**Kick-off: folding pocket camera drone**

An importer of promotional gifts wants a small quadcopter with a camera that its corporate customers can give away. It should go into a jacket pocket and fly straight out of it. The importer takes fresh offers every season, so a rival's lower price loses us the next order.

**Volume and cost**
- 50,000 a year.
- Factory cost: at most US$14 each, packing excluded.

**Size and mass**
- Packed for the pocket: at most 130 x 75 x 12 mm.
- Mass: at most 40 g.

**Flight**
- Indoors and in calm air.
- Supply of 3.7 V nominal, about 10 W in hover, 0.09 h of hover on a charge.
- Full thrust at half charge: at least 1.3 times the weight.
- Live video at 640 x 480 over 2.4 GHz, to 25 m in the open.

**Handling**
- From pocket to ready for take-off within 2 s, with one hand.
- No finger force above 10 N.
- 1,000 times out and back without damage.

**Charging and storage**
- The importer packs its own micro-USB B cable. The plug's grip is 10.6 x 8.5 mm.
- Full within 90 minutes from an ordinary 5 V, 0.5 A port.
- No charging when the cell is below 5 °C or above 45 °C.
- It must still start after six months in a warehouse, shipped at half charge.

**Who makes it**
We are a maker of small consumer electronics, with a toolroom, plastics and rubber presses, printing, board assembly and hand assembly lines. Regular suppliers cover sheet metal, die casting, turned parts, springs, cut film and foam, motors, cells, optics and cartons.

Please come back with a layout, the main sizes, a making and assembly plan, and a verdict on each line above.

The designer's answer:

Axes: x across, y lengthwise with the camera toward −y, z up from the shell's underside. The pads lift that underside 0.6 mm off the table.

**What the brief fixes**

At 36 g, hover takes 9 g of thrust a rotor, and more if the body blocks the air. The hard limits are 12 mm of thickness and US$14. In the hand, the worst cases are a press on the release, a pod snapping shut, and thrust trying to fold an open pod.

**1. Cheap motors, laid down to fit 12 mm**

Flat brushless motors would suit the thickness, but each needs a three-phase driver. The cost aim rules them out. I use stock 6 x 15 mm brushed coreless motors, each switched by one transistor and driving its propeller directly.

With its 4.5 mm of shaft, such a motor is 19.5 mm long. Arms that swing flat would keep it upright and miss 12 mm. So each motor sits in a pod that lies down in an open cradle and turns up by 90° about a level hinge.

**2. Skewed pods, to clear the nose and shorten the packet**

The hinges are at x ±27, y ±44. Pods square to the body would put the inner blades at x ≈ 6 mm, against a nose that reaches 5 mm. The outer blades would make the packet 2 × (44 + 20.5) = 129 mm long. Skewed by 18.5°, the inner blades fall into slots at x 10.3 to 14.7, and the length over the blades drops to about 114 mm.

The rotors are not locked, and beyond about 9° of tilt a blade passes 12 mm. So a horn on each cradle stops the outer blade, and the shell's floor runs 4 mm into each slot as a rest under the inner blade's tip. The inner blade stops there at about 5°, with the outer one's edge at 5.9 + 15 × sin 5° + 3.7 × cos 5° = 10.9 mm above the table.

**3. Rotors and their torque**

- The propellers are 41 mm across. Open, the rotor axes stand about 55 mm apart across the body, so the discs clear each other by 14 mm.
- I estimate 15 g a rotor at half charge, with 12 % lost on the cradles below: 4 × 15 × 0.88 / 36 = 1.47 times the weight.
- Hover needs 36 / (4 × 0.88) = 10.2 g a rotor, or about 0.58 × 10.2 / 15 = 0.39 mN·m. The motor gives 0.56 × (1.1 − 0.06) = 0.58 mN·m at its rated current, and the controller stops it at 0.8.
- Two bronze bearings in an 11.5 mm sleeve carry the shaft. Thrust pulls the rotor forward onto the rear bearing's end face; the motor's cap takes the push when a propeller is fitted.

**4. Hinges that open themselves**

A torsion spring of 0.3 mm wire sits round each 1.48 mm pin. Its rate is 190,000 × 0.3⁴ / (64 × 3.2 × 6.48) = 1.16 N·mm per radian. Wound by 155° folded and 65° upright, it gives 3.1 and 1.3 N·mm.

The thrust line lies 0.6 mm off the hinge, so 0.15 N tries to fold the pod with 0.09 N·mm. The spring wins easily. A tail on one lug meets a block, and the pod's back stands on the cradle's end wall.

**5. One press opens all four and switches on**

Four catches and a power switch would take five actions, too many for 2 s with one hand. So one button does everything. It is a tongue of the lid, 10.6 mm across, which saves a pivot, a spring and a loose piece. It bends by 7.6° about a root 7.3 mm behind the middle.

One rigid plate with four hooks would be simpler, but closing a pod would draw the other hooks and let its neighbours jump up. Instead:
- each pod has its own sprung bolt, reaching 0.5 mm over a ledge;
- a U-shaped slider at each end draws two bolts, and either bolt can go back alone by 1.3 mm;
- wedges under the button draw both sliders by 1.25 mm, and at the end of the stroke the middle wedge presses the switch.

The ledge is 12 mm from the hinge, so a bolt holds only 3.1 / 12 = 0.26 N.

**6. Filling the thickness**

Through the cell the stack is: pads 0.6, floor 0.9, tape 0.15, cell 5, swelling room 0.55, slider 0.9, play 0.2, lid 0.9. Total 9.2 mm.

Hover draws 2.7 A (10 W at 3.7 V), so 0.09 h uses 243 mAh. I choose a 280 mAh pouch. With its protection board it is 46 mm long and lies across the body, behind the board and camera, which it balances.

**7. Electronics and leads**

- A T-shaped 0.8 mm board fills the room ahead of the cell. Its tongue carries the radio toward the nose. The aerial runs on beyond the copper.
- The camera is a bought module with its own encoder, on a ribbon.
- The charger takes 0.3 A of the port's 0.5 A, and reads the cell's thermistor.
- The controller holds its own supply on and drops it at the next press, leaving about 10 µA.
- The cell's plug has two 4 A ways a pole, for a peak of 6.5 A.
- Each motor's two 0.4 mm leads loop through a 0.9 mm channel in the hinge, apart from spring and tail, then run along the floor to a plug.
- Nine vents in one flank let heat out.

**Making, at 50,000 a year**

- *Shell, ABS, injection moulded:* the four cradles are part of it. Three slides form vents, port and camera window. The skewed hinge holes are drilled in a jig, which saves four more slides.
- *Lid, ABS, injection moulded:* notches in its edge let the mould form the snap barbs without slides.
- *Pods, ABS, injection moulded, two hands:* one slide each.
- *Propellers, PP, injection moulded, two hands.*
- *Sliders and bolts, acetal, injection moulded:* they slide on ABS without grease.
- *Board:* FR4, etched, placed and reflowed. *Springs:* coiled. *Aerial:* bent copper wire.
- *Window, pads, tape, film, foam:* die-cut.
- *Bought:* motors, knurled pins, screws, cell, camera, connectors, switch, pressure sensor.

**Assembly and service**

1. Solder and test the board.
2. Press each motor into its pod with a drop of glue, then press on the propeller.
3. At each corner stand the spring in its saddle, rock the pod upright onto its leg, swing it down and press in the pin.
4. Slide the bolt under its keeper and add its spring. The corner now stays latched without the lid.
5. Lay the leads. Fit the window, then board and camera, then the motor plugs.
6. Tape in the cell and connect it last.
7. Lay in front slider, then rear slider. Snap on the lid (16 snaps), drive four screws from below and stick on the pads.

For repair, the pads stay on: four screws out, pry off the lid, lift out the rear slider and then the front one, which covers part of the cell's plug, and unplug the cell before any other work. Propellers pull off by hand.

**Check against the brief**

| Target | Verdict |
|---|---|
| 130 x 75 x 12 mm | Met with the blades laid in their slots: about 114 x 65 mm, and 10.1 mm thick. A blade that tilts there stops at 10.9 mm by the sum in section 2, to be measured on the first mouldings. The pilot must lay the blades level before clicking a pod shut: an inner blade that hangs by more than about 25° slips past its rest, and the thickness is then missed. That stays open: the rest must run farther under the blade |
| 40 g | Met: 36 g |
| 3.7 V, 10 W, 0.09 h | To be tested; the sum uses 87 % of the cell |
| Thrust 1.3 times weight | To be tested; estimate 1.47 |
| Indoors, calm air | Steady hover to be tested in a closed room |
| Video, 25 m | Resolution met by the camera; range to be tested |
| Ready in 2 s, one hand | To be tested |
| 10 N | To be tested; estimate 7 to 9 N |
| 1,000 cycles | To be tested, with 2,000 presses of the button: one opens, one switches off |
| Micro-USB B cable | Socket fitted; to be tested with the importer's plug |
| Full in 90 minutes | To be tested; 280 mAh at 0.3 A is 56 minutes, plus the tail of the charge |
| 5 to 45 °C | Charger set so; to be tested |
| Six months | To be tested; 10 µA takes 44 of 140 mAh, before the cell's own loss |
| US$14 | Not costed. Brushed motors, the button in the lid and cradles in the shell serve it; part prices and assembly minutes have to be added up |
| 50,000 a year | Not shown; mould cavities and line capacity have to be worked out |

**Trade-offs and open points**

- The button's neck strains by about 1 %, and by an estimated 2 % at the slit's ends. Look there for white marks on the first mouldings; if they show, the neck must be longer.
- With all play against it, a press frees the pods with only about 0.2 mm to spare. The moulding tolerances from button to ledge must be summed against that.
- The hinge spring works close to its wire's limit: 32 × 3.1 / (π × 0.3³) = 1,170 MPa. The springmaker must confirm that for the cycles, or it must be wound less.
- The cell has only 0.55 mm to swell under the slider, and little more under the fully pressed button. Its maker must state the swelling over its life; if that is more, the body must be deeper, as a thinner cell would cost hover time.
- The cradles cost thrust.
- A hard press in the pocket opens the pods and switches the drone on. Rotors that start there could hurt someone, so the controller keeps them still until the pilot's take-off command. If no pilot connects within two minutes, it switches off radio, camera and itself, which costs the cell about 0.2 A × 1/30 h = 7 mAh. Both are to be tested before release. The button lies flush, so a raised rim, not in the model yet, must keep such presses off it.

design.py (build123d, millimetres) builds the pieces and their assembly, and ends with product, the parts list, where each made piece names the folder of its shop programs. Its other words: bodies: what moves as one, the first standing still; joins: how the copies of a body hold; joints: a tree, each at 0 in the pose drawn; after: joints that move first; flexible: thin and springy; stops: copies that meet at the end of a range; followers: pushed along until they touch; springs: their two ends; cables: drawn only; order: each copy with the way it comes from, and how far; show: about six seconds of the product at work; limbs: a latch, tab or flap that bends as part of its piece; yearly: how many are made in a year; spec: the ratings, loads, sizes and flows of such a product; turn: leaves its place by turning; drives: what moves each axis; tools: tool points with their payload; balances: it walks, flies, swims or balances. Part 1 of 2:

FILE: design.py
"""Foldable pocket quadcopter: four sprung motor pods, freed by the power button. The camera looks toward -y."""
import functools
import math

from build123d import *


# Body; heights count from the shell's underside
HEIGHT = 8.6
WALL = 0.9
RIM = 0.6
SEAM, COVE = 0.1, 0.25
DRAFT, TUB_DRAFT = 0.5, 0.8
LID_Z = HEIGHT - WALL
SIDE_X, SIDE_Y, SIDE_R = 27.2, 14.2, 22
WAIST_X, WAIST_Y, WAIST_R = 23.9, 25.5, 35
NECK_R = 1.5
PANEL_X, PANEL_Y = 26.3, 9
SLOT_IN, SLOT_OUT, SLOT_END, SILL_Z = 10.3, 14.7, 16.6, 2.5
SHELF_Y = 20.6  # the floor runs on to here in each slot, and stops a folded inner blade at about 5 degrees of tilt
TAPER_Y = 23
NOSE_X, NOSE_ROOT, NOSE_Y, NOSE_DISH, NOSE_R = 5, 35, 42.1, 0.6, 15
CHIN_X, CHIN_R = 3.8, 3.4
TAIL_X, TAIL_Y, FIN_X = 2.5, 41.8, 4.9
VENTS, VENT_PITCH, VENT_W, VENT_Z = 9, 1.5, 0.5, (1.6, 6.7)  # bars and lintel as thick as a wall
LEAF_Y, LEAF_Z, LEAF_SLIT = (27.2, 31.6), (2.4, 6.7), 0.6
WINDOW_D, WINDOW_T, WINDOW_Z, WINDOW_SEAT, APERTURE = 5.2, 0.5, 3.8, 41.1, 4

# Cradles; u runs outward along the folded pod, v along its hinge, away from the body
HINGE_X, HINGE_Y, HINGE_Z, SKEW = 27, 44, 4.7, 18.5
TROUGH_V, TROUGH_U, TAB_Y = 4.35, -15.7, 33.8
CHEEK_V, CHEEK_U, STEP_U, RECESS_U = 5.8, 2.1, (-3.9, -3), -1.5
END_U, END_V, END_Z = 4.9, 3, 6.6  # the upright pod stands on this wall
POINT_U, POINT_Z, HORN_U = -18, 2.6, -21
EAR_R, EAR_V = 1.85, 6.4
FIN_R, FIN_V = 1.7, ((-3.7, -2.7), (4.1, 5.2))
GATE_U, GATE_Z = (-14.1, -9.9), 2.5
LID_STEP_U, LID_STEP_V = -9.6, -5.4
SLIT_U, SLIT_W = -8, 1.2
STOP_Z, STEADY_U, STEADY_V = 2.5, (-15.4, -14.3), 4.2  # the tail's block, and the rib that keeps a pod from following its hook
CHANNEL_V, CHANNEL_Z = (-1.25, -0.35), 3.7  # the leads' own way through the hinge: a dam parts it from the tail, a fin from the spring
SADDLE_R, SADDLE_U, SADDLE_V, SADDLE_TOP = 1.9, -1.3, (1.55, 2.35), 5.3  # holds the hinge spring on the pin's axis
PIN_SEAT, PIN_LEAD, PIN_BORE = 1.5, 0.2, 1.7
PIN_D, PIN_L, KNURL_D, KNURL_L, KNURL_TEETH = 1.48, 12, 1.59, 1.1, 12
PAD_D, PAD_T, PAD_SUNK, PAD_U = 4.5, 0.8, 0.2, -12.2
LIFT = PAD_T - PAD_SUNK
SWING = 90

# Lid snaps; n is measured inward from the wall's outside
SNAP_W, SNAP_WINDOW, SNAP_Z, SNAP_FOOT = 2.2, 2.6, 3.2, 1.9
NIB_N, LEG_N, BARB, NIB_ROOT = 1.55, 1.65, 0.35, 1.05
SNAP_SIDE, SNAP_BEAM_Y, SNAP_SLOT_Y, SNAP_TONGUE_Y = (26.8, 15.2, 11), 34.2, 22.2, 32.8

# Button: a tongue of the lid, which bends at the end of its slits
BUTTON_R, BUTTON_SLIT, BUTTON_NECK, BUTTON_ROOT, BUTTON_AXIS_Z = 5.3, 0.8, 2.6, 7.3, HEIGHT - WALL / 2
PRESS = 7.6  # degrees: 1.5 mm at the wedges, and about 1 % of strain in the neck
GLOW_R, GLOW_W, GLOW_GAP, GLOW_BAR, GLOW_DEPTH = 2.9, 0.8, 37, (0.4, 3.5), 0.25
TOE = {-1: (-3.9, 5.85), 1: (-3.85, 6.5)}  # y and z of the edge on which each slider takes its wedge
WEDGE_X, WEDGE_TIP, WEDGE_BACK = (1.8, 2.7), 5.5, -4.5  # the front slider's pair
PLUNGER_X, PLUNGER_BACK, RELIEF_Z = 0.85, -2.5, 8.3  # the rear slider's wedge, which runs from the button's rim down to the plunger's tip

# Sliders: each draws the two bolts of one end, and lets either go back alone
SLIDER_Z, SLIDER_T, DRAW, TRAVEL, PLAY, ARM_PLAY, REST_GAP = 6.6, 0.9, 1.25, 1.4, 0.1, 0.15, 0.05
BAR_Y, ARM_X, SHOULDER_W, FINGER_W = (12, 15.6), (18.5, 20.3), 0.9, 0.9
TOE_X, TOE_W, TOE_Z, STEM_X, FOOT_L = 1.6, 0.8, 4.9, (2.95, 4.15), 1.5
RING_X, RING_Y, RING_BEVEL, NOSE_W = (6, 8), (-8.4, -5.7), 0.7, 1.1

# Bolts: each reaches 0.5 over its pod's ledge, and the button draws it 0.2 clear even as lid and slider give
BOLT_X, BOLT_TAIL, BOLT_TOP, STUD_L, STUD_TOP, NOTCH_Z = (15.9, 18.3), 28.7, 6.5, 0.8, 7.4, 6.3
HOOK_V, HOOK_Z, HOOK_LAND, HOOK_SLOPE = -4.6, 4.4, 0.3, 60
KEEPER_Y, BOLT_IN, BED_LEAD = (32.6, 33.6), 4, 0.25  # the bridge over each bolt, how far the bolt slides in under it, and the lead-in of the bed beyond
COIL_SEAT, COIL_D, COIL_WIRE, COIL_TURNS, COIL_FREE = 24.6, 2.4, 0.15, 6, 7  # 0.2 N, and 0.3 drawn back
COIL_FITTED, COIL_X, COIL_Z = BOLT_TAIL - COIL_SEAT, sum(BOLT_X) / 2, HOOK_Z + COIL_D / 2

# Pods, about their hinge
POD_U, POD_HALF, POD_BELLY, POD_FLAT, POD_SIDE, POD_RISE = (-18.3, -1.9), 4, 3.7, 1.9, 1.5, 0.6
POD_BACK, POD_SLOT, HOOD_U = 1, 2.6, -15.6
GRIP_W, GRIP_BARB = 0.9, 0.25
LUG_R, LUG_V, TAIL_U, TAIL_W = 2, ((-2.6, -1.4), (3, 4)), 3.4, (0.2, 1.4)
LEDGE_U, LEDGE_V, LEDGE_T = (-13.2, -10.8), -5.1, 1.3
SPRING_WIRE, SPRING_R, SPRING_PITCH, SPRING_TURNS, SPRING_PRELOAD = 0.3, 1.6, 0.305, 6, 155  # 3.1 N mm folded, 1.3 upright
SPRING_V, SPRING_FROM, SPRING_TO = 0.8, 3, 176.5  # where the coil starts, and where the cradle's leg and the pod's leg leave it

# Coreless motors and propellers
MOTOR_D, MOTOR_L, MOTOR_SEAT, SHAFT_D, SHAFT_OUT = 6, 15, 5.92, 0.8, 4.5  # a stock 6 x 15 motor
CAN_T, CAP_T, SLEEVE_D, SLEEVE_L, BUSH_D, BUSH_L, MOTOR_NOSE = 0.3, 1.2, 2.2, 11, 1.7, 1.4, 0.5
MAGNET_D, MAGNET_Z, CUP_D, CUP_Z = 4.2, (-10.6, -1.6), (4.5, 5.1), (-12.1, -1)
MOTOR_U = POD_U[1] - POD_BACK - MOTOR_L
HUB_D, HUB_GAP = 3.2, 0.8
HUB_BORE, HUB_GRIP, HUB_GUIDE = 0.77, 1.5, 0.82  # only the bore's end grips, so that fingers pull a propeller off
HUB_H = SHAFT_OUT - HUB_GAP  # it is pressed on flush with the shaft's end
BLADE_OUTLINE = [(1, 1.1), (3, 1.7), (6, 2.6), (10, 3.5), (13.5, 3.7), (16.5, 3.5), (19.2, 2.4), (20.5, 0)]  # radius, half chord
BLADE_ROWS = [(0.5, 1.2, 24, 1), (5.5, 1.2, 19, 0.9), (10.5, 1.3, 16, 0.9), (15.5, 1.7, 12, 0.9), (21, 2.1, 9, 0.8)]  # radius, height, pitch angle
BLADE_SPAN, BLADE_CAMBER, BLADE_EDGE = 4.2, 0.3, 0.4
BLADE_POSE = {(1, -1): 2, (-1, -1): 2, (1, 1): 2, (-1, 1): 1}

# Board, cell and camera
BOARD_Z, BOARD_T = 2.4, 0.8
BOARD_TOP = BOARD_Z + BOARD_T
FLIGHT_X, FLIGHT_Y, FLIGHT_WING = (-22.3, 22.6), (-15.3, -1.85), {-1: (-25.15, -11), 1: (23.7, -9.4)}
TONGUE_X, TONGUE_TIP = 9, (6.9, -27.5)
FLIGHT_SCREWS, TAIL_SCREW = [(-11.6, -4.1), (14.9, -4.1), (6.9, -18.6)], (0, 31)
SCREWS = [*FLIGHT_SCREWS, TAIL_SCREW]
SCREW_D, SCREW_L, HEAD_D, HEAD_H, PILOT, CLEAR, SINK_D, SINK = 1.4, 6, 2.7, 1.15, 1.1, 1.6, 3, 1.2
BOSS_D = 3
SWITCH_Y, SWITCH_SIZE, SWITCH_KNOB, SWITCH_H, SWITCH_TRAVEL = -3.15, (3, 2.5, 1.2), 1.5, 1.6, 0.2
RESTS, REST_D = [(0, SWITCH_Y), (-23.4, -10.1), (-23.4, -2.5), (-21.3, -14.2), (22.6, -8.6), (12.6, -14.3), (12.6, -9.6), (-11, -14.3), (5.4, -26.3)], 1.4
PEG, PEG_D = (-7.4, -17), 1.1
CELL_L, CELL_W, CELL_T, CELL_Y, TAPE_T = 44, 17, 5, 7, 0.15
TERRACE, GUARD_L, PACK_L = 3, 5, 46  # the protection board lies on the pouch's sealed end, and adds to its length
SHIELD_W, SHIELD_T = 5, 0.125
USB_X, USB_Y, USB_W, USB_H, USB_L, USB_OPENING = -22.7, -6.4, 7.4, 2.4, 5, (7.8, 3.2)  # micro-USB B; a seated plug's 10.6 x 8.5 body stays 0.6 off the flank
BARO_AT, BARO_SIZE, FOAM_D, FOAM_T = (-7.2, -4.2), (2.5, 2, 0.95), 3.6, 2
SMALL, POWER = (1.2, 1.55, 0.9), (1.7, 1.8, 1.2)  # pitch, height and the leads' height of the motors' plugs and the cell's
SOCKET_Y, SOCKET_WALL, PLUG_GRIP, CELL_WAYS = (-2.5, 2), 0.4, 0.04, 5
MOTOR_SOCKETS = {(1, -1): (19.5, -12.6, 90), (-1, -1): (-16.9, -12.8, -90), (1, 1): (20.7, -4.9, 90), (-1, 1): (-17.2, -6.3, 180)}
CELL_SOCKET = (10.6, -9.7, 90)
RIBBON_W, RIBBON_T, RIBBON_Y, RIBBON_Z, RIBBON_SOCKET = 5.4, 0.2, -25.1, 1.8, (6.6, 3.2, 1)
CAMERA_SIZE, CAMERA_Y, LENS_D, LENS_L = (6, 2.8, 5), -38.6, 4.4, 1.8
AERIAL_D, AERIAL_R, AERIAL_Z = 0.5, 1, 7.1
AERIAL = [(-6.2, -25.4, BOARD_Z - 0.3), (-6.2, -25.4, AERIAL_Z), (2.2, -30, AERIAL_Z), (2.2, -39.8, AERIAL_Z), (-2.6, -39.8, AERIAL_Z)]
THIN_LEAD, CELL_LEAD = 0.4, 0.9  # 32 and 24 AWG in FEP

CORNERS = [(1, -1), (-1, -1), (1, 1), (-1, 1)]  # front left, front right, rear left, rear right, as the drone flies
CRADLE = Location((HINGE_X, HINGE_Y, 0), (0, 0, SKEW))
ON_BASE = (Align.CENTER, Align.CENTER, Align.MIN)


def tan(degrees):
    return math.tan(math.radians(degrees))


def polar(r, degrees):
    return r * math.cos(math.radians(degrees)), r * math.sin(math.radians(degrees))


def plan(u, v):
    """A cradle's point in the body's plan."""
    c, s = polar(1, SKEW)
    return HINGE_X + u * c - v * s, HINGE_Y + u * s + v * c


def crossing(x, v):
    """The point of the plan where a cradle's line v crosses x."""
    c, s = polar(1, SKEW)
    return plan((x - HINGE_X + v * s) / c, v)


def inset(points, d):
    """An anticlockwise outline of (x, y) or (x, y, radius) moved inward by d."""
    out = []
    for a, b, c in zip(points[-1:] + points[:-1], points, points[1:] + points[:1]):
        p, q = Vector(a[1] - b[1], b[0] - a[0]).normalized(), Vector(b[1] - c[1], c[0] - b[0]).normalized()
        shift = (p + q) * (d / (1 + p.dot(q)))
        out.append((b[0] + shift.X, b[1] + shift.Y, *(max(r - d * math.copysign(1, p.cross(q).Z), 0.3) for r in b[2:])))
    return out


def outline(points, plane=Plane.XY):
    """A face with these corners, rounded where they have a radius."""
    with BuildSketch() as sketch:
        Polygon(*[p[:2] for p in points], align=None)
        for x, y, r in (p for p in points if len(p) > 2):
            fillet(sketch.vertices().sort_by_distance((x, y, 0))[0], r)
    return plane * sketch.face()


def oblong(xs, ys):
    (x0, x1), (y0, y1) = sorted(xs), sorted(ys)
    return [(x0, y0), (x1, y0), (x1, y1), (x0, y1)]


def drafted(points, z0, z1, angle=DRAFT):
    """The outline at z0, carried to z1 and narrowing by the draft on its way."""
    way = (0, 0, math.copysign(1, z1 - z0))
    with BuildPart() as solid:
        extrude(outline(points, Plane.XY.offset(z0)), amount=abs(z1 - z0), dir=way)
        draft(solid.faces().filter_by(Axis.Z, reverse=True), Plane((0, 0, z0), z_dir=way), angle)
    return solid.part


def along_x(points, x0, x1):
    """A (y, z) profile from x0 to x1."""
    with BuildPart() as solid:
        extrude(outline(points, Plane.YZ.offset(x0)), amount=x1 - x0, dir=(1, 0, 0))
    return solid.part


def along_y(points, y0, y1):
    """An (x, z) profile from y0 to y1."""
    with BuildPart() as solid:
        extrude(outline(points, Plane.XZ.offset(-y0)), amount=y1 - y0, dir=(0, 1, 0))
    return solid.part


def turned(points):
    """An (r, z) profile revolved about z."""
    with BuildPart() as solid:
        revolve(outline(points, Plane.XZ), Axis.Z)
    return solid.part


def sides(shape):
    return [shape, shape.mirror(Plane.YZ)]


def corners(*shapes):
    """Features of the corner at +x +y, at all four corners."""
    return [copy for shape in shapes for side in sides(shape) for copy in (side, side.mirror(Plane.XZ))]


def all_round(flank, tail, nose):
    """A whole outline from one corner's flank and the halves of the two tongues."""
    right = [(x, -y, *r) for x, y, *r in reversed(flank + nose)] + flank + tail
    return right + [(-x, y, *r) for x, y, *r in reversed(right) if x]


SIDE = [(SIDE_X, SIDE_Y, SIDE_R), (WAIST_X, WAIST_Y, WAIST_R)]
PANEL = [(PANEL_X, PANEL_Y), (SIDE_X, PANEL_Y)]
NOSE = [(NOSE_X, NOSE_ROOT), (NOSE_X, NOSE_Y), (0, NOSE_Y - NOSE_DISH, NOSE_R)]


def slot(end=SLOT_END):
    return [(SLOT_OUT, end), (SLOT_IN, end), (SLOT_IN, TAPER_Y)]


def hull(d, through=None):
    """The body without its cradles, d inside its outside. through: it runs out so far past the slots' and beams' end walls."""
    past = 0 if through is None else d + through
    beam = [crossing(WAIST_X, past - TROUGH_V), crossing(SLOT_OUT, past - TROUGH_V)]
    tail = [(TAIL_X - WALL * (SLOT_IN - TAIL_X) / (TAIL_Y - TAPER_Y), TAIL_Y + WALL)]
    return inset(all_round((PANEL if through is None else []) + SIDE + beam + slot(SLOT_END + past), tail, NOSE), d)


def shell_outline():
    wall_v = TROUGH_V + WALL
    cradle = [(CHEEK_U, -CHEEK_V), (END_U, -END_V), (END_U, END_V), (CHEEK_U, CHEEK_V), (STEP_U[1], CHEEK_V), (STEP_U[0], wall_v),
              (HORN_U - 0.2, wall_v), (HORN_U - 0.2, TROUGH_V - 0.3), (POINT_U, TROUGH_V - 0.3), (POINT_U, -TROUGH_V - RIM), (TROUGH_U + 0.1, -TROUGH_V - RIM)]
    flank = PANEL + SIDE + [(*crossing(WAIST_X, -CHEEK_V), NECK_R)] + [plan(*p) for p in cradle] + [(SLOT_OUT, TAB_Y)] + slot()
    return all_round(flank, [(TAIL_X, TAIL_Y), (FIN_X, TAIL_Y), (FIN_X, TAIL_Y + WALL)], NOSE)


def trough(grow=0.0):
    """The inside of a cradle, in u and v."""
    cheek, corner_u, corner_v = CHEEK_V - WALL, CHEEK_U - 0.4, END_V - 0.4
    return inset([(POINT_U - 1, -TROUGH_V), (RECESS_U, -TROUGH_V), (RECESS_U, -cheek), (corner_u, -cheek), (END_U - WALL, -corner_v), (END_U - WALL, corner_v),
                  (corner_u, cheek), (STEP_U[1] + 0.3, cheek), (STEP_U[0] + 0.3, TROUGH_V), (HORN_U - 0.3, TROUGH_V), (HORN_U - 0.3, TROUGH_V - 1), (POINT_U - 1, TROUGH_V - 1)], -grow)


def chin(d):
    """What rounds the nose's underside off, d inside its outside."""
    front = [(-CHIN_X, -0.1, CHIN_R), (CHIN_X, -0.1, CHIN_R), (NOSE_X + 0.5, HEIGHT + 2), (-NOSE_X - 0.5, HEIGHT + 2)]
    root = [(-NOSE_X - 0.3, -0.4, 1), (NOSE_X + 0.3, -0.4, 1), (NOSE_X + 0.6, HEIGHT + 2), (-NOSE_X - 0.6, HEIGHT + 2)]
    with BuildPart() as cut:
        extrude(outline(oblong((-NOSE_X - 2, NOSE_X + 2), (-NOSE_Y - 0.3, -NOSE_ROOT)), Plane.XY.offset(-1)), amount=LID_Z + 1 if d else HEIGHT + 1.5)
        loft([outline(inset(front, d), Plane.XZ.offset(NOSE_Y + 0.3)), outline(inset(root, d), Plane.XZ.offset(NOSE_ROOT))], ruled=True, mode=Mode.SUBTRACT)
    return cut.part


def cabin(d=WALL, floor=WALL):
    """The room for boards, cell and sliders."""
    with BuildPart() as room:
        add(drafted(hull(d), HEIGHT + 0.1, floor, TUB_DRAFT))
        fillet(room.faces().sort_by(Axis.Z)[0].edges(), COVE)
        add(chin(d), mode=Mode.SUBTRACT)
    return room.part


def round_fin(r, z_end, vs):
    """A fin across the hinge: round about the pin, and widening toward the wall's top or the floor at z_end."""
    foot, way = r + abs(z_end - HINGE_Z) * tan(DRAFT), math.copysign(1, HINGE_Z - z_end)
    with BuildPart() as fin:
        with BuildSketch(Plane.XZ):
            with BuildLine():
                Polyline((r, HINGE_Z), (foot, z_end), (-foot, z_end), (-r, HINGE_Z))
                ThreePointArc((-r, HINGE_Z), (0, HINGE_Z + way * r), (r, HINGE_Z))
            make_face()
        extrude(amount=EAR_V + 1, both=True)
        add(drafted(oblong((-2 * r, 2 * r), vs), z_end, HINGE_Z + way * (r + 0.1)), mode=Mode.INTERSECT)
    return fin.part


def tail_foot():
    """The floor ahead of the tail plate. The walls that stand on it widen toward it."""
    x, back = FIN_X - 0.2, TAIL_Y + WALL / 2
    wall = lambda x: (x, TAIL_Y - (x - TAIL_X) * (TAIL_Y - TAPER_Y) / (SLOT_IN - TAIL_X))
    half = [wall(x - 0.15), wall(TAIL_X), (x - 0.15, TAIL_Y), (x - 0.15, back)]
    with BuildPart() as foot:
        add(drafted(oblong((-x, x), (NOSE_ROOT + 0.5, back + 0.1)), WALL, 0))
        add(drafted(half + [(-x, y) for x, y in reversed(half)], HEIGHT, WALL / 2, -DRAFT))
    return foot.part


def blade_shelf():
    """The floor at a slot's end, under the tip of the folded inner blade. The walls that stand on it widen toward it."""
    x0, x1, back, end = SLOT_IN - 0.4, SLOT_OUT + 0.4, SLOT_END - 0.4, SHELF_Y - 0.1
    walls = [(SLOT_IN, end), (SLOT_IN, SLOT_END), (SLOT_OUT, SLOT_END), (SLOT_OUT, end), (x1, end), (x1, back), (x0, back), (x0, end)]
    with BuildPart() as shelf:
        add(drafted(oblong((x0, x1), (back, SHELF_Y)), WALL, 0))
        add(drafted(walls, HEIGHT, WALL / 2, -DRAFT))
    return shelf.part


def notch(xs, ys, z, grow):
    return drafted(inset(oblong(xs, ys), -grow), HEIGHT + 0.2, z - grow)


def port_sides():
    return USB_Y - USB_OPENING[0] / 2, USB_Y + USB_OPENING[0] / 2


def cabin_notches(grow=0.0):
    """The windows at the ends of the front slots, and the way down for the charging socket. The rear slots end in closed walls, which guard the cell"""
    window = notch((SLOT_IN + 0.1, SLOT_OUT - 0.1), (-SLOT_END - 0.2, WALL + 0.2 - SLOT_END), SILL_Z, grow)
    return [*sides(window), notch((-PANEL_X - 0.1, WALL + 0.2 - PANEL_X), port_sides(), BOARD_TOP - 0.3, grow)]


def notches(grow=0.0):
    """Openings in one corner's walls that are open to the top."""
    top = HEIGHT + 0.2
    cut = lambda xs, ys, z: notch(xs, ys, z, grow)
    beam_end, beam_side = (LID_STEP_V - 0.05, -TROUGH_V + 0.3), (SLOT_OUT - 0.2, SLOT_OUT + WALL + 0.2)
    slope = [(CHEEK_U - 0.2 - grow, top), (END_U - WALL - grow, END_Z - grow), (END_U + 0.5, END_Z - grow), (END_U + 0.5, top)]
    return [cut(beam_side, LEAF_Y, LEAF_Z[1]),
            cut(beam_side, (LEAF_Y[0], LEAF_Y[0] + LEAF_SLIT + 0.1), LEAF_Z[0]),
            cut(beam_side, (LEAF_Y[1] - LEAF_SLIT - 0.1, LEAF_Y[1]), LEAF_Z[0]),
            CRADLE * cut(GATE_U, beam_end, GATE_Z),
            CRADLE * cut((SLIT_U - SLIT_W / 2, SLIT_U + SLIT_W / 2), (beam_end[0] - 0.3, beam_end[1]), WALL),
            CRADLE * along_y(slope, -EAR_V, EAR_V)]


def trough_end():
    """Trims a cradle's open end: the outer wall down to a horn that guards the folded blade, the rest square."""
    back, top, lean = HORN_U - 0.25, HEIGHT + 1, tan(DRAFT)
    floor = [(back, -1), (TROUGH_U, -1), (TROUGH_U, WALL)]
    pointed = floor + [(TROUGH_U - 1.3, POINT_Z - WALL), (HORN_U, POINT_Z - WALL), (HORN_U, POINT_Z), (POINT_U, POINT_Z), (TROUGH_U + 0.7, top), (back, top)]
    square = [(POINT_U - 1, -1), *floor[1:], (TROUGH_U + top * lean, top), (POINT_U - 1, top)]
    return [CRADLE * along_y(pointed, 0, EAR_V), CRADLE * along_y(square, -TROUGH_V - WALL - 0.1, 0)]


def rim_bevel():
    """Thins a cradle's outer rim, and leaves a pip at its end."""
    inner, edge = TROUGH_V - 0.1, TROUGH_V + WALL - RIM
    return CRADLE * along_x([(inner, LID_Z), (edge, HEIGHT), (edge, HEIGHT + 1), (inner, HEIGHT + 1)], STEADY_U[1], STEP_U[0] + 0.5)


def snap_places():
    """Where the sixteen snaps stand on the walls' outside; x points into the body."""
    def tongue(x, y):
        slope = (SLOT_IN - x) / (y - TAPER_Y)
        return SLOT_IN - slope * (SNAP_TONGUE_Y - TAPER_Y), SNAP_TONGUE_Y, math.degrees(math.atan(slope))

    shared = [SNAP_SIDE, (WAIST_X, SNAP_BEAM_Y, 0), (SLOT_OUT, SNAP_SLOT_Y, 180)]
    ends = {-1: tongue(NOSE_X, NOSE_ROOT), 1: tongue(TAIL_X, TAIL_Y)}
    return [Location((sx * x, sy * y, 0), (0, 0, sx * sy * turn + 90 * (1 + sx))) for sx, sy in CORNERS for x, y, turn in shared + [ends[sy]]]


def nib_window(grow=0.0):
    """The opening in the floor through which the mould forms a nib's underside."""
    return drafted(inset(oblong((NIB_ROOT, NIB_ROOT + 1.2), (-SNAP_WINDOW / 2, SNAP_WINDOW / 2)), -grow), -0.1, SNAP_Z + grow)


def barb_window(grow=0.0, foot=SNAP_Z - 0.05):
    """The notch in the lid's edge through which the mould forms a barb's top."""
    return drafted(inset(oblong((RIM - 0.2, LEG_N + 0.05), (-SNAP_WINDOW / 2, SNAP_WINDOW / 2)), -grow), HEIGHT + 0.1, foot)


def rib(xs, ys, top):
    """It stands on the floor, and widens toward it."""
    return drafted(oblong(xs, ys), top, WALL / 2, -DRAFT)


def guide(y):
    """A rib across a beam, notched for the slider's arm; it also carries the lid."""
    with BuildPart() as wall:
        add(rib((SLOT_OUT + RIM + 0.1, ARM_X[1] + ARM_PLAY + WALL), (y, y + WALL), LID_Z))
        add(along_y(oblong((ARM_X[0] - ARM_PLAY, ARM_X[1] + ARM_PLAY), (SLIDER_Z - REST_GAP, HEIGHT)), y - 1, y + 2), mode=Mode.SUBTRACT)
    return wall.part


def bolt_way():
    """A trough for a bolt and its spring: the spring's seat, a wall, a bed on each side of the keeper, and the keeper.
    The beds are level, so that a closing pod can't take the bolt's nose down with it."""
    inner, outer, bed = SLOT_OUT + RIM + 0.1, BOLT_X[1] + 0.25, HOOK_Z - REST_GAP
    front, wall_v = KEEPER_Y[1] + 0.2, -TROUGH_V - WALL / 2
    with BuildPart() as nose_bed:
        add(drafted([(inner, front), (outer, front), crossing(outer, wall_v), crossing(inner, wall_v)], bed, WALL / 2, -DRAFT))
        chamfer(nose_bed.faces().sort_by(Axis.Z)[-1].edges().sort_by(Axis.Y)[0], BED_LEAD)
    return [guide(COIL_SEAT - WALL),
            rib((outer, outer + WALL), (COIL_SEAT - WALL / 2, KEEPER_Y[0] + 0.2), BOLT_TOP - PLAY),
            rib((COIL_X - WALL / 2, COIL_X + WALL / 2), (COIL_SEAT - WALL / 2, KEEPER_Y[0] - 0.2), bed),
            nose_bed.part,
            rib((inner, outer + WALL + 0.1), KEEPER_Y, LID_Z)]


def keeper_window(grow=0.0):
    """The opening in the floor through which the mould forms a keeper's underside."""
    room = oblong((BOLT_X[0] - ARM_PLAY, BOLT_X[1] + ARM_PLAY), (KEEPER_Y[0] - 0.05, KEEPER_Y[1] + 0.05))
    return drafted(inset(room, -grow), BOLT_TOP + ARM_PLAY + grow, -0.1, -DRAFT)


def saddle():
    """Carries a hinge spring's coil. The cradle's leg stands in the pocket beside the fin, against the back wall."""
    back = (SADDLE_R, SADDLE_R + WALL)
    with BuildPart() as seat:
        add(rib((SADDLE_U, back[0] + 0.2), SADDLE_V, HINGE_Z - 1))
        with Locations(Location((0, 0, HINGE_Z), (90, 0, 0))):
            Cylinder(SADDLE_R, 2 * EAR_V, mode=Mode.SUBTRACT)
        add(rib(back, (CHANNEL_V[1] + WALL / 2, SADDLE_V[1] + 0.1), SADDLE_TOP))
        add(rib((FIN_R - 0.3, back[1] - 0.2), (CHANNEL_V[1] + 0.1, CHANNEL_V[1] + WALL - 0.1), HINGE_Z - 0.2))
    return seat.part


def post(d, z0, z1):
    """A round post, d across at its free end z1."""
    return turned([(0, z0), (d / 2 + abs(z1 - z0) * tan(DRAFT), z0), (d / 2, z1), (0, z1)])


def side_holes():
    """What the mould's slides form: the vents, the charging port and the camera's window."""
    with BuildPart() as vents:
        with BuildSketch(Plane.YZ.offset(PANEL_X - WALL - 0.3)):
            with Locations((0, sum(VENT_Z) / 2)):
                with GridLocations(VENT_PITCH, 0, VENTS, 1):
                    Rectangle(VENT_W, VENT_Z[1] - VENT_Z[0])
        extrude(amount=WALL + 1)
    with BuildPart() as port:
        with BuildSketch(Plane.YZ.offset(-PANEL_X + WALL + 0.3)):
            with Locations((USB_Y, BOARD_TOP + USB_H / 2)):
                RectangleRounded(*USB_OPENING, 0.6)
        extrude(amount=-2 * WALL - 1)
    seat = WINDOW_D / 2 + 0.05
    eye = turned([(0, WINDOW_SEAT - 0.55), (APERTURE / 2, WINDOW_SEAT - 0.55), (APERTURE / 2, WINDOW_SEAT), (seat, WINDOW_SEAT), (seat, NOSE_Y + 1), (0, NOSE_Y + 1)])
    return vents.part, port.part, Location((0, 0, WINDOW_Z), (90, 0, 0)) * eye


def pin_hole():
    """Through both ears of a cradle, with a lead-in on the side from which the pin is pressed."""
    r = PIN_SEAT / 2
    return CRADLE * Location((0, 0, HINGE_Z), (-90, 0, 0)) * turned([(0, -EAR_V - 0.1), (r, -EAR_V - 0.1), (r, EAR_V - PIN_LEAD), (r + 2 * PIN_LEAD, EAR_V + PIN_LEAD), (0, EAR_V + PIN_LEAD)])


@functools.cache
def moulded_shell():
    """The shell as it leaves the mould, before its pin holes are drilled."""
    with BuildPart() as shell:
        # tub with its four cradles
        add(drafted(shell_outline(), HEIGHT, 0))
        add(chin(0), mode=Mode.SUBTRACT)
        add(tail_foot())
        add(corners(blade_shelf()))
        add(cabin(), mode=Mode.SUBTRACT)
        add(corners(CRADLE * drafted(trough(), HEIGHT + 0.1, WALL), *trough_end()), mode=Mode.SUBTRACT)
        extrude(outline(hull(RIM, 0.15), Plane.XY.offset(LID_Z)), amount=2 * WALL, mode=Mode.SUBTRACT)  # the lid's seat
        add(corners(rim_bevel()), mode=Mode.SUBTRACT)
        add(corners(*bolt_way()))
        add([*corners(*notches(), keeper_window()), *cabin_notches()], mode=Mode.SUBTRACT)
        # hinges: ears, the fins that take the pod's end play, the block that its tail meets, the leads' channel and the spring's saddle
        ears = [round_fin(EAR_R, HEIGHT, (way * (CHEEK_V - RIM), way * EAR_V)) for way in (1, -1)]
        fins = [round_fin(FIN_R, WALL / 2, vs) for vs in (*FIN_V, (CHANNEL_V[1], CHANNEL_V[1] + WALL))]
        stop = along_y(oblong((TAIL_W[0] - 1.1, TAIL_W[0]), (WALL / 2, STOP_Z)), FIN_V[0][1] - 0.2, CHANNEL_V[0])
        dam = along_y(oblong((TAIL_W[0] - 1.1, TAIL_W[0]), (WALL / 2, CHANNEL_Z)), CHANNEL_V[0], CHANNEL_V[1] + 0.2)
        rest = Pos(PAD_U, 0) * post(PAD_D + 1.5, WALL / 2, WALL + PAD_SUNK)  # a pod folds 0.3 past its hook before it lands here
        steady = drafted(oblong(STEADY_U, (-TROUGH_V - 0.3, -STEADY_V)), HINGE_Z + POD_RISE + POD_SIDE, WALL / 2, -DRAFT)
        add(corners(*[CRADLE * feature for feature in (*ears, *fins, stop, dam, saddle(), rest, steady)]))
        add(corners(CRADLE * Pos(PAD_U, 0) * post(PAD_D + 0.2, -0.1, PAD_SUNK)), mode=Mode.SUBTRACT)
        # nibs for the lid's snaps
        with BuildPart(mode=Mode.PRIVATE) as nib:
            add(along_y([(RIM, WALL / 2), (NIB_N, WALL / 2), (NIB_N, SNAP_Z + 0.4), (RIM, SNAP_Z + 2)], -SNAP_W, SNAP_W))
            add(drafted(oblong((0, 2 * NIB_N), (-SNAP_W / 2, SNAP_W / 2)), 0, HEIGHT), mode=Mode.INTERSECT)
        add([place * nib.part for place in snap_places()])
        add([place * nib_window() for place in snap_places()], mode=Mode.SUBTRACT)
        add(corners(guide(BAR_Y[1])))
        # seats of the board and the camera
        add([Pos(*at) * post(SINK_D + 1.7, WALL / 2, BOARD_TOP if at == TAIL_SCREW else BOARD_Z) for at in SCREWS])
        add([Pos(*at) * post(REST_D, WALL / 2, BOARD_Z) for at in RESTS])
        add([Pos(*PEG) * post(PEG_D + 0.9, WALL / 2, BOARD_Z), Pos(*PEG) * post(PEG_D, WALL, BOARD_TOP + 0.4)])
        camera_y = (CAMERA_Y + 0.9, CAMERA_Y + CAMERA_SIZE[1] - 0.9)
        add(drafted(oblong((-2, 2), camera_y), WINDOW_Z - CAMERA_SIZE[2] / 2, WALL / 2, -DRAFT))
        add(sides(drafted(oblong((CAMERA_SIZE[0] / 2 + PLAY, NOSE_X - 0.8), camera_y), WINDOW_Z + 1, WALL, -DRAFT)))
        with Locations(Plane.XY.rotated((180, 0, 0))):
            with Locations([(x, -y) for x, y in SCREWS]):
                CounterBoreHole(CLEAR / 2, SINK_D / 2, SINK, depth=BOARD_TOP + 0.1)
        add(list(side_holes()), mode=Mode.SUBTRACT)
    return shell.part


def make_shell():
    with BuildPart() as shell:
        add(moulded_shell())
        add(corners(pin_hole()), mode=Mode.SUBTRACT)
    return shell.part


def unpressed(y, z):
    """Where the point of the button lies at rest that a full press brings to y, z."""
    c, s = polar(1, PRESS)
    return BUTTON_ROOT + (y - BUTTON_ROOT) * c + (z - BUTTON_AXIS_Z) * s, BUTTON_AXIS_Z - (y - BUTTON_ROOT) * s + (z - BUTTON_AXIS_Z) * c


def wedge_face(end, z):
    """The y, at height z, of the face that draws the slider of that end toward the middle."""
    (y0, z0), (y1, z1) = TOE[end], unpressed(TOE[end][0] - end * DRAW, TOE[end][1])
    return y0 + (y1 - y0) * (z - z0) / (z1 - z0)


def wedges():
    """Two wedges for the front slider, and between them one for the rear slider, whose tip ends the stroke with its front edge on the middle of the switch."""
    front = [(WEDGE_BACK, WEDGE_TIP), (wedge_face(-1, WEDGE_TIP), WEDGE_TIP), (wedge_face(-1, LID_Z), LID_Z), (WEDGE_BACK, LID_Z)]
    tip = unpressed(SWITCH_Y, BOARD_TOP + SWITCH_H - SWITCH_TRAVEL)[1]
    rear = [(wedge_face(1, tip), tip), (PLUNGER_BACK, tip), (PLUNGER_BACK, LID_Z), (wedge_face(1, LID_Z), LID_Z)]
    return [*sides(along_x(front, *WEDGE_X)), along_x(rear, -PLUNGER_X, PLUNGER_X)]


def wedge_relief():
    """Carries the rear slider's wedge on up into the button's rim."""
    front = -BUTTON_R - BUTTON_SLIT / 2
    return along_x([(front, LID_Z), (wedge_face(1, LID_Z), LID_Z), (wedge_face(1, RELIEF_Z), RELIEF_Z), (front, RELIEF_Z)], -PLUNGER_X, PLUNGER_X)


@functools.cache
def make_lid():
    edge = RIM + SEAM
    with BuildPart() as lid:
        extrude(outline(hull(edge, -0.05), Plane.XY.offset(LID_Z)), amount=WALL)
        add(corners(CRADLE * along_y(oblong((TROUGH_U, LID_STEP_U), (LID_Z - 1, HEIGHT + 1)), LID_STEP_V, 0)), mode=Mode.SUBTRACT)  # the pods' ledges pass here
        # a keyhole slit frees the button
        with BuildSketch(Plane.XY.offset(HEIGHT)):
            Circle(BUTTON_R + BUTTON_SLIT)
            Rectangle(2 * (BUTTON_NECK + BUTTON_SLIT), BUTTON_ROOT, align=(Align.CENTER, Align.MIN))
            Circle(BUTTON_R, mode=Mode.SUBTRACT)
            Rectangle(2 * BUTTON_NECK, BUTTON_ROOT, align=(Align.CENTER, Align.MIN), mode=Mode.SUBTRACT)
            fillet(vertices().group_by(Axis.Y)[-1], 0.35)
        extrude(amount=-WALL, mode=Mode.SUBTRACT)
        # a sunk ring and bar, where the status lamp glows through
        with BuildSketch(Plane.XY.offset(HEIGHT)):
            with BuildLine(mode=Mode.PRIVATE) as ring:
                CenterArc((0, 0), GLOW_R, 90 + GLOW_GAP, 360 - 2 * GLOW_GAP)
            SlotArc(ring.edge(), GLOW_W)
            with Locations((0, sum(GLOW_BAR) / 2)):
                SlotCenterToCenter(GLOW_BAR[1] - GLOW_BAR[0], GLOW_W, rotation=90)
        extrude(amount=-GLOW_DEPTH, mode=Mode.SUBTRACT)
        add(wedges())
        add(wedge_relief(), mode=Mode.SUBTRACT)
        # a tab shuts the wall above the charging socket
        add(drafted(oblong((-PANEL_X, WALL - PANEL_X), (0.15 - PANEL_Y, port_sides()[1] - 0.2)), BOARD_TOP + (USB_H + USB_OPENING[1]) / 2, LID_Z + 0.1, -DRAFT))
        # snap legs, whose barbs are ramped both ways so that the lid pries off
        barb_n, back = NIB_N - BARB, LEG_N + WALL + 0.1
        profile = [(barb_n, SNAP_Z - BARB), (barb_n, SNAP_Z - BARB - 0.25), (LEG_N, SNAP_FOOT), (back - 0.08, SNAP_FOOT), (back, LID_Z + 0.1), (NIB_N, LID_Z + 0.1), (NIB_N, SNAP_Z - 0.05)]
        with BuildPart(mode=Mode.PRIVATE) as leg:
            add(along_y(profile, -SNAP_W, SNAP_W))
            add(drafted(oblong((0, 2 * back), (-SNAP_W / 2, SNAP_W / 2)), SNAP_FOOT, HEIGHT, -DRAFT), mode=Mode.INTERSECT)
        add([place * leg.part for place in snap_places()])
        add([place * barb_window() for place in snap_places()], mode=Mode.SUBTRACT)
        # screw bosses, which also clamp the board
        add([Pos(*at) * post(BOSS_D, LID_Z + 0.1, BOARD_TOP) for at in SCREWS])
        pilot = turned([(0, BOARD_TOP), (PILOT / 2 + 0.3, BOARD_TOP), (PILOT / 2, BOARD_TOP + 0.3), (PILOT / 2, LID_Z), (0, LID_Z)])
        add([Pos(*at) * pilot for at in SCREWS], mode=Mode.SUBTRACT)
    return lid.part


def slider(end):
    """A U whose fingers lie in the notches of two bolts. It is drawn on its middle line, and slides on feet close beside its wedges"""
    top, foot = SLIDER_Z + SLIDER_T, BOARD_TOP + REST_GAP
    toe_y, toe_z = TOE[end]
    finger, shoulder = BOLT_TAIL + STUD_L + REST_GAP, COIL_SEAT + TRAVEL
    half = [(ARM_X[1], BAR_Y[0]), (ARM_X[1], shoulder), (ARM_X[1] + SHOULDER_W, shoulder), (ARM_X[1] + SHOULDER_W, finger + FINGER_W), (BOLT_X[0], finger + FINGER_W),
            (BOLT_X[0], finger), (ARM_X[0], finger), (ARM_X[0], BAR_Y[1])]
    both = lambda points: points + [(-x, y) for x, y in reversed(points)]
    lay = lambda points, z0, z1, mode=Mode.ADD: extrude(outline(points, Plane.XY.offset(z0)), amount=z1 - z0, dir=(0, 0, 1), mode=mode)
    with BuildPart() as bar:
        lay([(x, end * y) for x, y in both(half)], SLIDER_Z, top)
        if end < 0:  # two stems pass under the rear slider's ring, to toes behind the outer wedges
            back, root = toe_y + TOE_W, -BAR_Y[0] - 1.2
            stem = [(back, foot), (back, toe_z), (-BAR_Y[0], toe_z), (-BAR_Y[0], SLIDER_Z), (root, SLIDER_Z), (root, TOE_Z - 0.2), (back - FOOT_L, TOE_Z - 0.2), (back - FOOT_L, foot)]
            add(sides(along_x(stem, *STEM_X)))
            add(sides(along_x(oblong((toe_y, back), (TOE_Z, toe_z)), TOE_X, STEM_X[0])))
        else:  # a ring round the button carries a nose in front of the middle wedge
            ring = lambda x, y, bevel: both([(x, BAR_Y[0]), (x, y + bevel), (x - bevel, y)])
            lay(ring(RING_X[1], RING_Y[0], RING_BEVEL + 1.2), SLIDER_Z, top)
            lay(ring(RING_X[0], RING_Y[1], RING_BEVEL), SLIDER_Z, top, Mode.SUBTRACT)
            heel = SWITCH_Y - SWITCH_SIZE[1] / 2 - 0.3
            nose = [(toe_y, TOE_Z + 0.1), (toe_y, toe_z), (RING_Y[1], toe_z), (RING_Y[1], SLIDER_Z), (RING_Y[0] + 0.5, SLIDER_Z), (heel - FOOT_L, TOE_Z), (heel - FOOT_L, foot), (heel, foot), (heel, TOE_Z + 0.1)]
            add(along_x(nose, -NOSE_W / 2, NOSE_W / 2))
    return bar.part


def make_front_slider():
    return slider(-1)


def make_rear_slider():
    return slider(1)


@functools.cache
def make_bolt_a():
    """The latch of one pod, in the body's plan at the rear left. Its first stud takes spring and slider, its second stops on the keeper"""
    stop, front, land = KEEPER_Y[0] - REST_GAP, crossing(BOLT_X[1], HOOK_V)[1] + 0.5, HOOK_Z + HOOK_LAND
    stud = lambda y, before, after: [(y, before), (y, STUD_TOP), (y + STUD_L, STUD_TOP), (y + STUD_L, after)]
    bevel = [(HOOK_V, HOOK_Z - 1), (HOOK_V + 3, HOOK_Z - 1), (HOOK_V + 3, STUD_TOP), (HOOK_V - (STUD_TOP - land) / tan(HOOK_SLOPE), STUD_TOP), (HOOK_V, land)]
    with BuildPart() as bolt:
        add(along_x([*stud(BOLT_TAIL, HOOK_Z, NOTCH_Z), *stud(stop - STUD_L, NOTCH_Z, BOLT_TOP), (front, BOLT_TOP), (front, HOOK_Z)], *BOLT_X))
        add(CRADLE * along_x(bevel, GATE_U[0] - 1, GATE_U[1] + 1), mode=Mode.SUBTRACT)  # a closing pod pushes it back
    return bolt.part


def make_bolt_b():
    return other_hand(make_bolt_a())


def make_bolt_spring():
    with BuildPart() as spring:
        Cylinder(COIL_D / 2, COIL_FITTED, align=ON_BASE)
        Cylinder(COIL_D / 2 - COIL_WIRE, COIL_FITTED, align=ON_BASE, mode=Mode.SUBTRACT)
    return spring.part


def other_hand(shape, plane=Plane.XZ):
    with BuildPart() as twin:
        add(shape)
        mirror(about=plane, mode=Mode.REPLACE)
    return twin.part


def lug(vs, tail=False):
    back = POD_U[1]
    with BuildPart() as eye:
        with BuildSketch(Plane.XZ):
            Circle(LUG_R)
            Polygon(*oblong((back, 0), (-LUG_R, LUG_R)), align=None)
            if tail:
                Polygon(*oblong((0, TAIL_U), TAIL_W), align=None)
            Circle(PIN_BORE / 2, mode=Mode.SUBTRACT)
        extrude(amount=POD_HALF + 1, both=True)
        add(Plane.YZ.location * drafted(oblong(vs, (-2 * LUG_R, 2 * LUG_R)), back, TAIL_U + 0.1), mode=Mode.INTERSECT)
    return eye.part


@functools.cache
def make_pod_a():
    """The pod of the rear left and front right corners, about its hinge: x is u, y is v."""
    front, back = POD_U
    heel = LUG_R + POD_RISE  # the hidden lower corner is filled out to carry the outer lug
    facets = [(POD_HALF, POD_SIDE), (POD_FLAT, POD_HALF), (-POD_FLAT, POD_HALF), (-POD_HALF, POD_SIDE), (-POD_HALF, -POD_SIDE), (-POD_FLAT - 0.2, -POD_BELLY), (LUG_V[1][0], -POD_BELLY), (POD_HALF, -heel)]
    barrel = Location((0, 0, POD_RISE)) * Plane.YZ.location
    with BuildPart() as pod:
        add(barrel * drafted(facets, back, front, -DRAFT))
        floor, r = back - POD_BACK, MOTOR_D / 2
        with BuildPart(mode=Mode.PRIVATE) as seat:
            mouth = r + (floor - front) * tan(DRAFT)
            add(turned([(0, floor), (r, floor), (mouth, front + 0.2), (mouth + 0.2, front - 0.1), (0, front - 0.1)]))
            with PolarLocations(0, 3, 90):  # three ribs grip the can
                add(along_y([(MOTOR_SEAT / 2, floor), (MOTOR_SEAT / 2, HOOD_U + 1), (r + 0.3, HOOD_U - 1), (r + 0.3, floor)], -GRIP_W / 2, GRIP_W / 2), mode=Mode.SUBTRACT)
            # the upper rib runs on to a barb over the can's rim, which the thrust pulls against
            rib, tip = MOTOR_SEAT / 2, MOTOR_SEAT / 2 - GRIP_BARB
            barb = [(rib, HOOD_U + 1), (rib, MOTOR_U), (tip, MOTOR_U - 0.05), (tip, MOTOR_U - 0.15), (rib, front), (r + 0.4, front), (r + 0.4, HOOD_U + 1)]
            add(Rot(0, 0, 90) * along_y(barb, -GRIP_W / 2, GRIP_W / 2), mode=Mode.SUBTRACT)
        add(barrel * seat.part, mode=Mode.SUBTRACT)
        add(barrel * drafted(oblong((-POD_SLOT / 2, POD_SLOT / 2), (-POD_HALF - 1, 0.5)), back + 0.1, front - 0.1, -DRAFT), mode=Mode.SUBTRACT)  # splits the sleeve; the leads pass here
        add(along_y([(front - 1, POD_RISE + 0.6), (HOOD_U, POD_RISE + 0.5), (HOOD_U + 0.1, -POD_HALF), (front - 1, -POD_HALF)], -POD_HALF - 1, POD_HALF + 1), mode=Mode.SUBTRACT)  # leaves a hood over the can
        # lugs, the first with its tail
        add([lug(LUG_V[0], tail=True), lug(LUG_V[1])])
        # the bolt holds this ledge, whose underside is as steep as the bolt's bevel
        top, root = HOOK_Z - HINGE_Z, -MOTOR_D / 2 - 0.2
        heel_v = LEDGE_V + (LEDGE_T - HOOK_LAND) / tan(HOOK_SLOPE)
        add(along_x([(root, top), (LEDGE_V, top), (LEDGE_V, top - HOOK_LAND), (heel_v, top - LEDGE_T), (root, top - LEDGE_T)], *LEDGE_U))
    return pod.part


def make_pod_b():
    return other_hand(make_pod_a())


def spring_path():
    """A hinge spring about the pin, in the pod's frame: the tip of the cradle's leg, coil's start, coil's end, the tip of the pod's leg, degrees wound."""
    wound = 360 * SPRING_TURNS + (SPRING_TO - SPRING_FROM) % 360
    rise = SPRING_PITCH / (2 * math.pi * SPRING_R)
    on_coil = lambda a, v: Vector(polar(SPRING_R, a)[0], v, polar(SPRING_R, a)[1])
    heading = lambda a: Vector(polar(1, a + 90)[0], rise, polar(1, a + 90)[1])
    start, end = on_coil(SPRING_FROM, SPRING_V), on_coil(SPRING_TO, SPRING_V + SPRING_PITCH * wound / 360)
    down, up = heading(SPRING_FROM), heading(SPRING_TO)
    floor, face = WALL - HINGE_Z + 0.1, POD_U[1] + SPRING_WIRE * 0.4
    return start + down * ((floor - start.Z) / down.Z), start, end, end + up * ((face - end.X) / up.X), wound


@functools.cache
def make_hinge_spring_a():
    foot, start, end, tip, wound = spring_path()
    coil_plane = Plane((0, start.Y, 0), x_dir=(start.X, 0, start.Z), z_dir=(0, 1, 0))
    with BuildLine() as path:
        Line(foot, start)
        add(coil_plane * Edge.make_helix(SPRING_PITCH, end.Y - start.Y, SPRING_R, lefthand=True))
        Line(end, tip)
    with BuildPart() as spring:
        for run in path.edges():
            with BuildSketch(Plane(run @ 0, z_dir=run % 0)):
                Circle(SPRING_WIRE / 2)
            sweep(path=run, is_frenet=True)
    return spring.part


def make_hinge_spring_b():
    return other_hand(make_hinge_spring_a())


def blade_line(row, offset):
    """Three points across a blade's section: its upper face (1), middle (0) or lower face (-1)."""
    r, z, pitch, thick = row
    edge = lambda x: (x, r, z - x * tan(pitch) - BLADE_CAMBER + offset * BLADE_EDGE / 2)
    return [edge(-BLADE_SPAN), (0, r, z + offset * thick / 2), edge(BLADE_SPAN)]


def blade_section(row):
    upper, lower = blade_line(row, 1), blade_line(row, -1)
    return Face(Wire([Edge.make_spline([Vector(p) for p in upper]), Edge.make_line(upper[2], lower[2]), Edge.make_spline([Vector(p) for p in lower[::-1]]), Edge.make_line(lower[0], upper[0])]))


@functools.cache
def make_propeller_ccw():
    with BuildPart() as blade:
        loft([blade_section(row) for row in BLADE_ROWS])
        with BuildSketch(Plane.XY.offset(-2)):
            with BuildLine():
                rim = [(half, r) for r, half in BLADE_OUTLINE]
                edge = Spline(rim + [(-half, r) for half, r in rim[-2::-1]])
                Line(edge @ 1, edge @ 0)
            make_face()
        extrude(amount=HUB_H + 4, mode=Mode.INTERSECT)
    with BuildPart() as propeller:
        add(turned([(0, 0), (HUB_D / 2, 0), (HUB_D / 2 - HUB_H * tan(DRAFT), HUB_H, 0.8), (0, HUB_H)]))
        with PolarLocations(0, 2):
            add(blade.part)
        step = HUB_H - HUB_GRIP
        add(turned([(0, 0), (HUB_GUIDE / 2 + 0.2, 0), (HUB_GUIDE / 2, 0.3), (HUB_GUIDE / 2, step - 0.1), (HUB_BORE / 2, step), (HUB_BORE / 2, HUB_H), (0, HUB_H)]), mode=Mode.SUBTRACT)
    return propeller.part


def make_propeller_cw():
    return other_hand(make_propeller_ccw(), Plane.YZ)


def make_motor_can():
    """The motor's front face is z = 0. The can carries the sleeve for magnet and bearings."""
    r, sleeve = MOTOR_D / 2, SLEEVE_D / 2
    return turned([(BUSH_D / 2, MOTOR_NOSE), (BUSH_D / 2, -SLEEVE_L), (sleeve, -SLEEVE_L), (sleeve, -CAN_T), (r - CAN_T, -CAN_T), (r - CAN_T, -MOTOR_L), (r, -MOTOR_L), (r, 0, 0.4), (sleeve, 0), (sleeve, MOTOR_NOSE)])


def make_motor_magnet():
    return turned(oblong((SLEEVE_D / 2, MAGNET_D / 2), MAGNET_Z))


def make_motor_bearing():
    return turned(oblong((SHAFT_D / 2 + 0.02, BUSH_D / 2), (0, BUSH_L)))


def make_motor_cap():
    """Closes the can, carries the brushes and takes the shaft's end thrust."""
    r = MOTOR_D / 2 - CAN_T
    return turned([(0, -MOTOR_L), (r, -MOTOR_L), (r, CAP_T - MOTOR_L + 1), (SLEEVE_D / 2, CAP_T - MOTOR_L + 1), (SLEEVE_D / 2, CAP_T - MOTOR_L - 0.4), (0, CAP_T - MOTOR_L - 0.4)])

def make_motor_rotor():
    """Shaft, commutator and cup winding."""
    r, foot, disc = SHAFT_D / 2, CAP_T - MOTOR_L - 0.35, -SLEEVE_L - 0.1
    return turned([(0, foot), (r, foot), (r, foot + 0.3), (2 * r, foot + 0.3), (2 * r, CUP_Z[0]), (CUP_D[1] / 2, CUP_Z[0]), (CUP_D[1] / 2, CUP_Z[1]), (CUP_D[0] / 2, CUP_Z[1]),
                   (CUP_D[0] / 2, disc), (r, disc), (r, SHAFT_OUT - 0.1), (r - 0.1, SHAFT_OUT), (0, SHAFT_OUT)])


def make_hinge_pin():
    """Its straight knurl bites into the cradle's outer ear."""
    with BuildPart() as pin:
        Cylinder(PIN_D / 2, PIN_L, align=ON_BASE)
        chamfer(pin.edges().sort_by(Axis.Z)[-1], 0.2)
        with BuildSketch():
            Polygon(*[polar((KNURL_D if k % 2 else PIN_D + 0.01) / 2, 180 * k / KNURL_TEETH) for k in range(2 * KNURL_TEETH)], align=None)
        extrude(amount=KNURL_L)
    return pin.part


def make_screw():
    r = SCREW_D / 2
    with BuildPart() as screw:
        add(turned([(0, -SCREW_L), (0.15, -SCREW_L), (r, 1.1 - SCREW_L), (r, 0), (HEAD_D / 2, 0), (HEAD_D / 2, HEAD_H, 0.5), (0, HEAD_H)]))
        with Locations((0, 0, HEAD_H)):
            Box(1.5, 0.3, 1.2, mode=Mode.SUBTRACT)
            Box(0.3, 1.5, 1.2, mode=Mode.SUBTRACT)
    return screw.part


def flight_outline():
    """A T: the bar lies before the cell, and the tongue, with the radio, reaches toward the camera."""
    (front, rear), (tip_x, tip_y) = FLIGHT_Y, TONGUE_TIP

    def flank(side, x):
        wing_x, wing_y = FLIGHT_WING[side]
        return [(side * tip_x, tip_y, 0.5), (side * TONGUE_X, 0.1 - TAPER_Y), (side * TONGUE_X, front, 0.5), (x, front, 0.5), (x, wing_y, 0.5), (wing_x, wing_y, 0.5), (wing_x, rear, 0.5)]

    return flank(1, FLIGHT_X[1]) + flank(-1, FLIGHT_X[0])[::-1]


def make_flight_board():
    with BuildPart() as board:
        extrude(outline(flight_outline()), amount=BOARD_T)
        for places, d in ((FLIGHT_SCREWS, CLEAR), ([PEG], PEG_D + 0.1), ([AERIAL[0][:2]], AERIAL_D + 0.2)):
            with Locations(places):
                Hole(d / 2)
    return board.part


def make_aerial():
    """A quarter wave at 2.4 GHz, which runs out beyond the board's copper, close under the lid."""
    with BuildPart() as aerial:
        with BuildLine() as path:
            FilletPolyline(*AERIAL, radius=AERIAL_R)
        with BuildSketch(Plane(AERIAL[0])):
            Circle(AERIAL_D / 2)
        sweep(path=path.wire())
    return aerial.part


def socket(ways, series):
    """A low socket: its plug is pushed in from above, and the leads leave toward -y."""
    pitch, height, _ = series
    half = pitch * ways / 2 + 0.9
    with BuildPart() as body:
        extrude(outline(oblong((-half, half), SOCKET_Y)), amount=height - 0.15)
        add(plug(ways, series, 0), mode=Mode.SUBTRACT)
    return body.part


def plug(ways, series, grip=PLUG_GRIP):
    pitch, height, _ = series
    half = pitch * ways / 2 + 0.9 - SOCKET_WALL + grip / 2
    front, back = SOCKET_Y[0], SOCKET_Y[1] - 2 * SOCKET_WALL
    keyed = [(0.4 - half, front), (half - 0.4, front), (half - 0.4, front + 1), (half, front + 1), (half, back), (-half, back), (-half, front + 1), (0.4 - half, front + 1)]
    with BuildPart() as body:
        extrude(outline(keyed, Plane.XY.offset(0.3)), amount=height - 0.3)
    return body.part


def make_motor_socket():
    return socket(2, SMALL)


def make_motor_plug():
    return plug(2, SMALL)


def make_cell_socket():
    return socket(CELL_WAYS, POWER)


def make_cell_plug():
    return plug(CELL_WAYS, POWER)


def make_usb_socket():
    """Micro-USB B: the mouth, 6.9 x 1.85, opens toward -y."""
    mouth = [(-2.7, 0.3), (2.7, 0.3), (3.45, 1.05), (3.45, 2.15), (-3.45, 2.15), (-3.45, 1.05)]
    with BuildPart() as usb:
        add(along_y([(-USB_W / 2, 0), (USB_W / 2, 0), (USB_W / 2, USB_H, 0.4), (-USB_W / 2, USB_H, 0.4)], 1.7 - USB_L, 1.7))
        add(along_y(mouth, 1.7 - USB_L, 0.3), mode=Mode.SUBTRACT)
        add(along_y(oblong((-2.5, 2.5), (1.25, 1.85)), 2.5 - USB_L, 0.4))
    return usb.part


def make_switch_body():
    with BuildPart() as body:
        Box(*SWITCH_SIZE, align=ON_BASE)
        with Locations((0, 0, SWITCH_SIZE[2])):
            Hole(SWITCH_KNOB / 2 + 0.03, 0.6 + SWITCH_TRAVEL)
    return body.part


def make_switch_knob():
    return turned(oblong((0, SWITCH_KNOB / 2), (SWITCH_SIZE[2] - 0.6, SWITCH_H)))


def make_barometer():
    with BuildPart() as sensor:
        Box(*BARO_SIZE, align=ON_BASE)
        with Locations((0.6, 0, BARO_SIZE[2])):
            Hole(0.15, 0.3)
    return sensor.part


def disc(d, t):
    with BuildPart() as cut:
        Cylinder(d / 2, t, align=ON_BASE)
    return cut.part


def make_barometer_foam():
    return disc(FOAM_D, FOAM_T)


def make_pad():
    return disc(PAD_D, PAD_T)


def make_window():
    return disc(WINDOW_D, WINDOW_T)


def tape_outline():
    return [(x, y, 1) for x, y in oblong((GUARD_L - PACK_L / 2, PACK_L / 2 - 2 * GUARD_L), (2 - CELL_W / 2, CELL_W / 2 - 2))]


def make_cell_tape():
    with BuildPart() as tape:
        extrude(outline(tape_outline()), amount=TAPE_T)
    return tape.part


def shield_outline():
    return [(x, y, 0.5) for x, y in oblong((-PACK_L / 2 - 0.5, PACK_L / 2 - GUARD_L), (-SHIELD_W / 2, SHIELD_W / 2))]


def make_cell_shield():
    """A film that keeps the flight board's edge and sockets off the pouch."""
    with BuildPart() as film:
        extrude(outline(shield_outline()), amount=SHIELD_T)
    return film.part


def make_cell():
    """The pouch, with its flat sealed end toward +x."""
    at_end = (Align.MIN, Align.CENTER, Align.MIN)
    with BuildPart() as cell:
        with Locations((-PACK_L / 2, 0)):
            Box(CELL_L - TERRACE, CELL_W, CELL_T, align=at_end)
        fillet(cell.edges().filter_by(Axis.X), 1.4)
        fillet(cell.faces().sort_by(Axis.X)[0].edges(), 0.6)
        with Locations((CELL_L - TERRACE - PACK_L / 2, 0, 0.2)):
            Box(TERRACE, CELL_W - 2, 0.3, align=at_end)
    return cell.part


def make_cell_guard():
    """The cell's protection board and thermistor, under their tape."""
    with BuildPart() as guard:
        with Locations(((PACK_L - GUARD_L) / 2, 0, 0.5)):
            Box(GUARD_L, CELL_W - 1, CELL_T - 0.5, align=ON_BASE)
        fillet(guard.faces().sort_by(Axis.X)[-1].edges(), 0.4)
    return guard.part
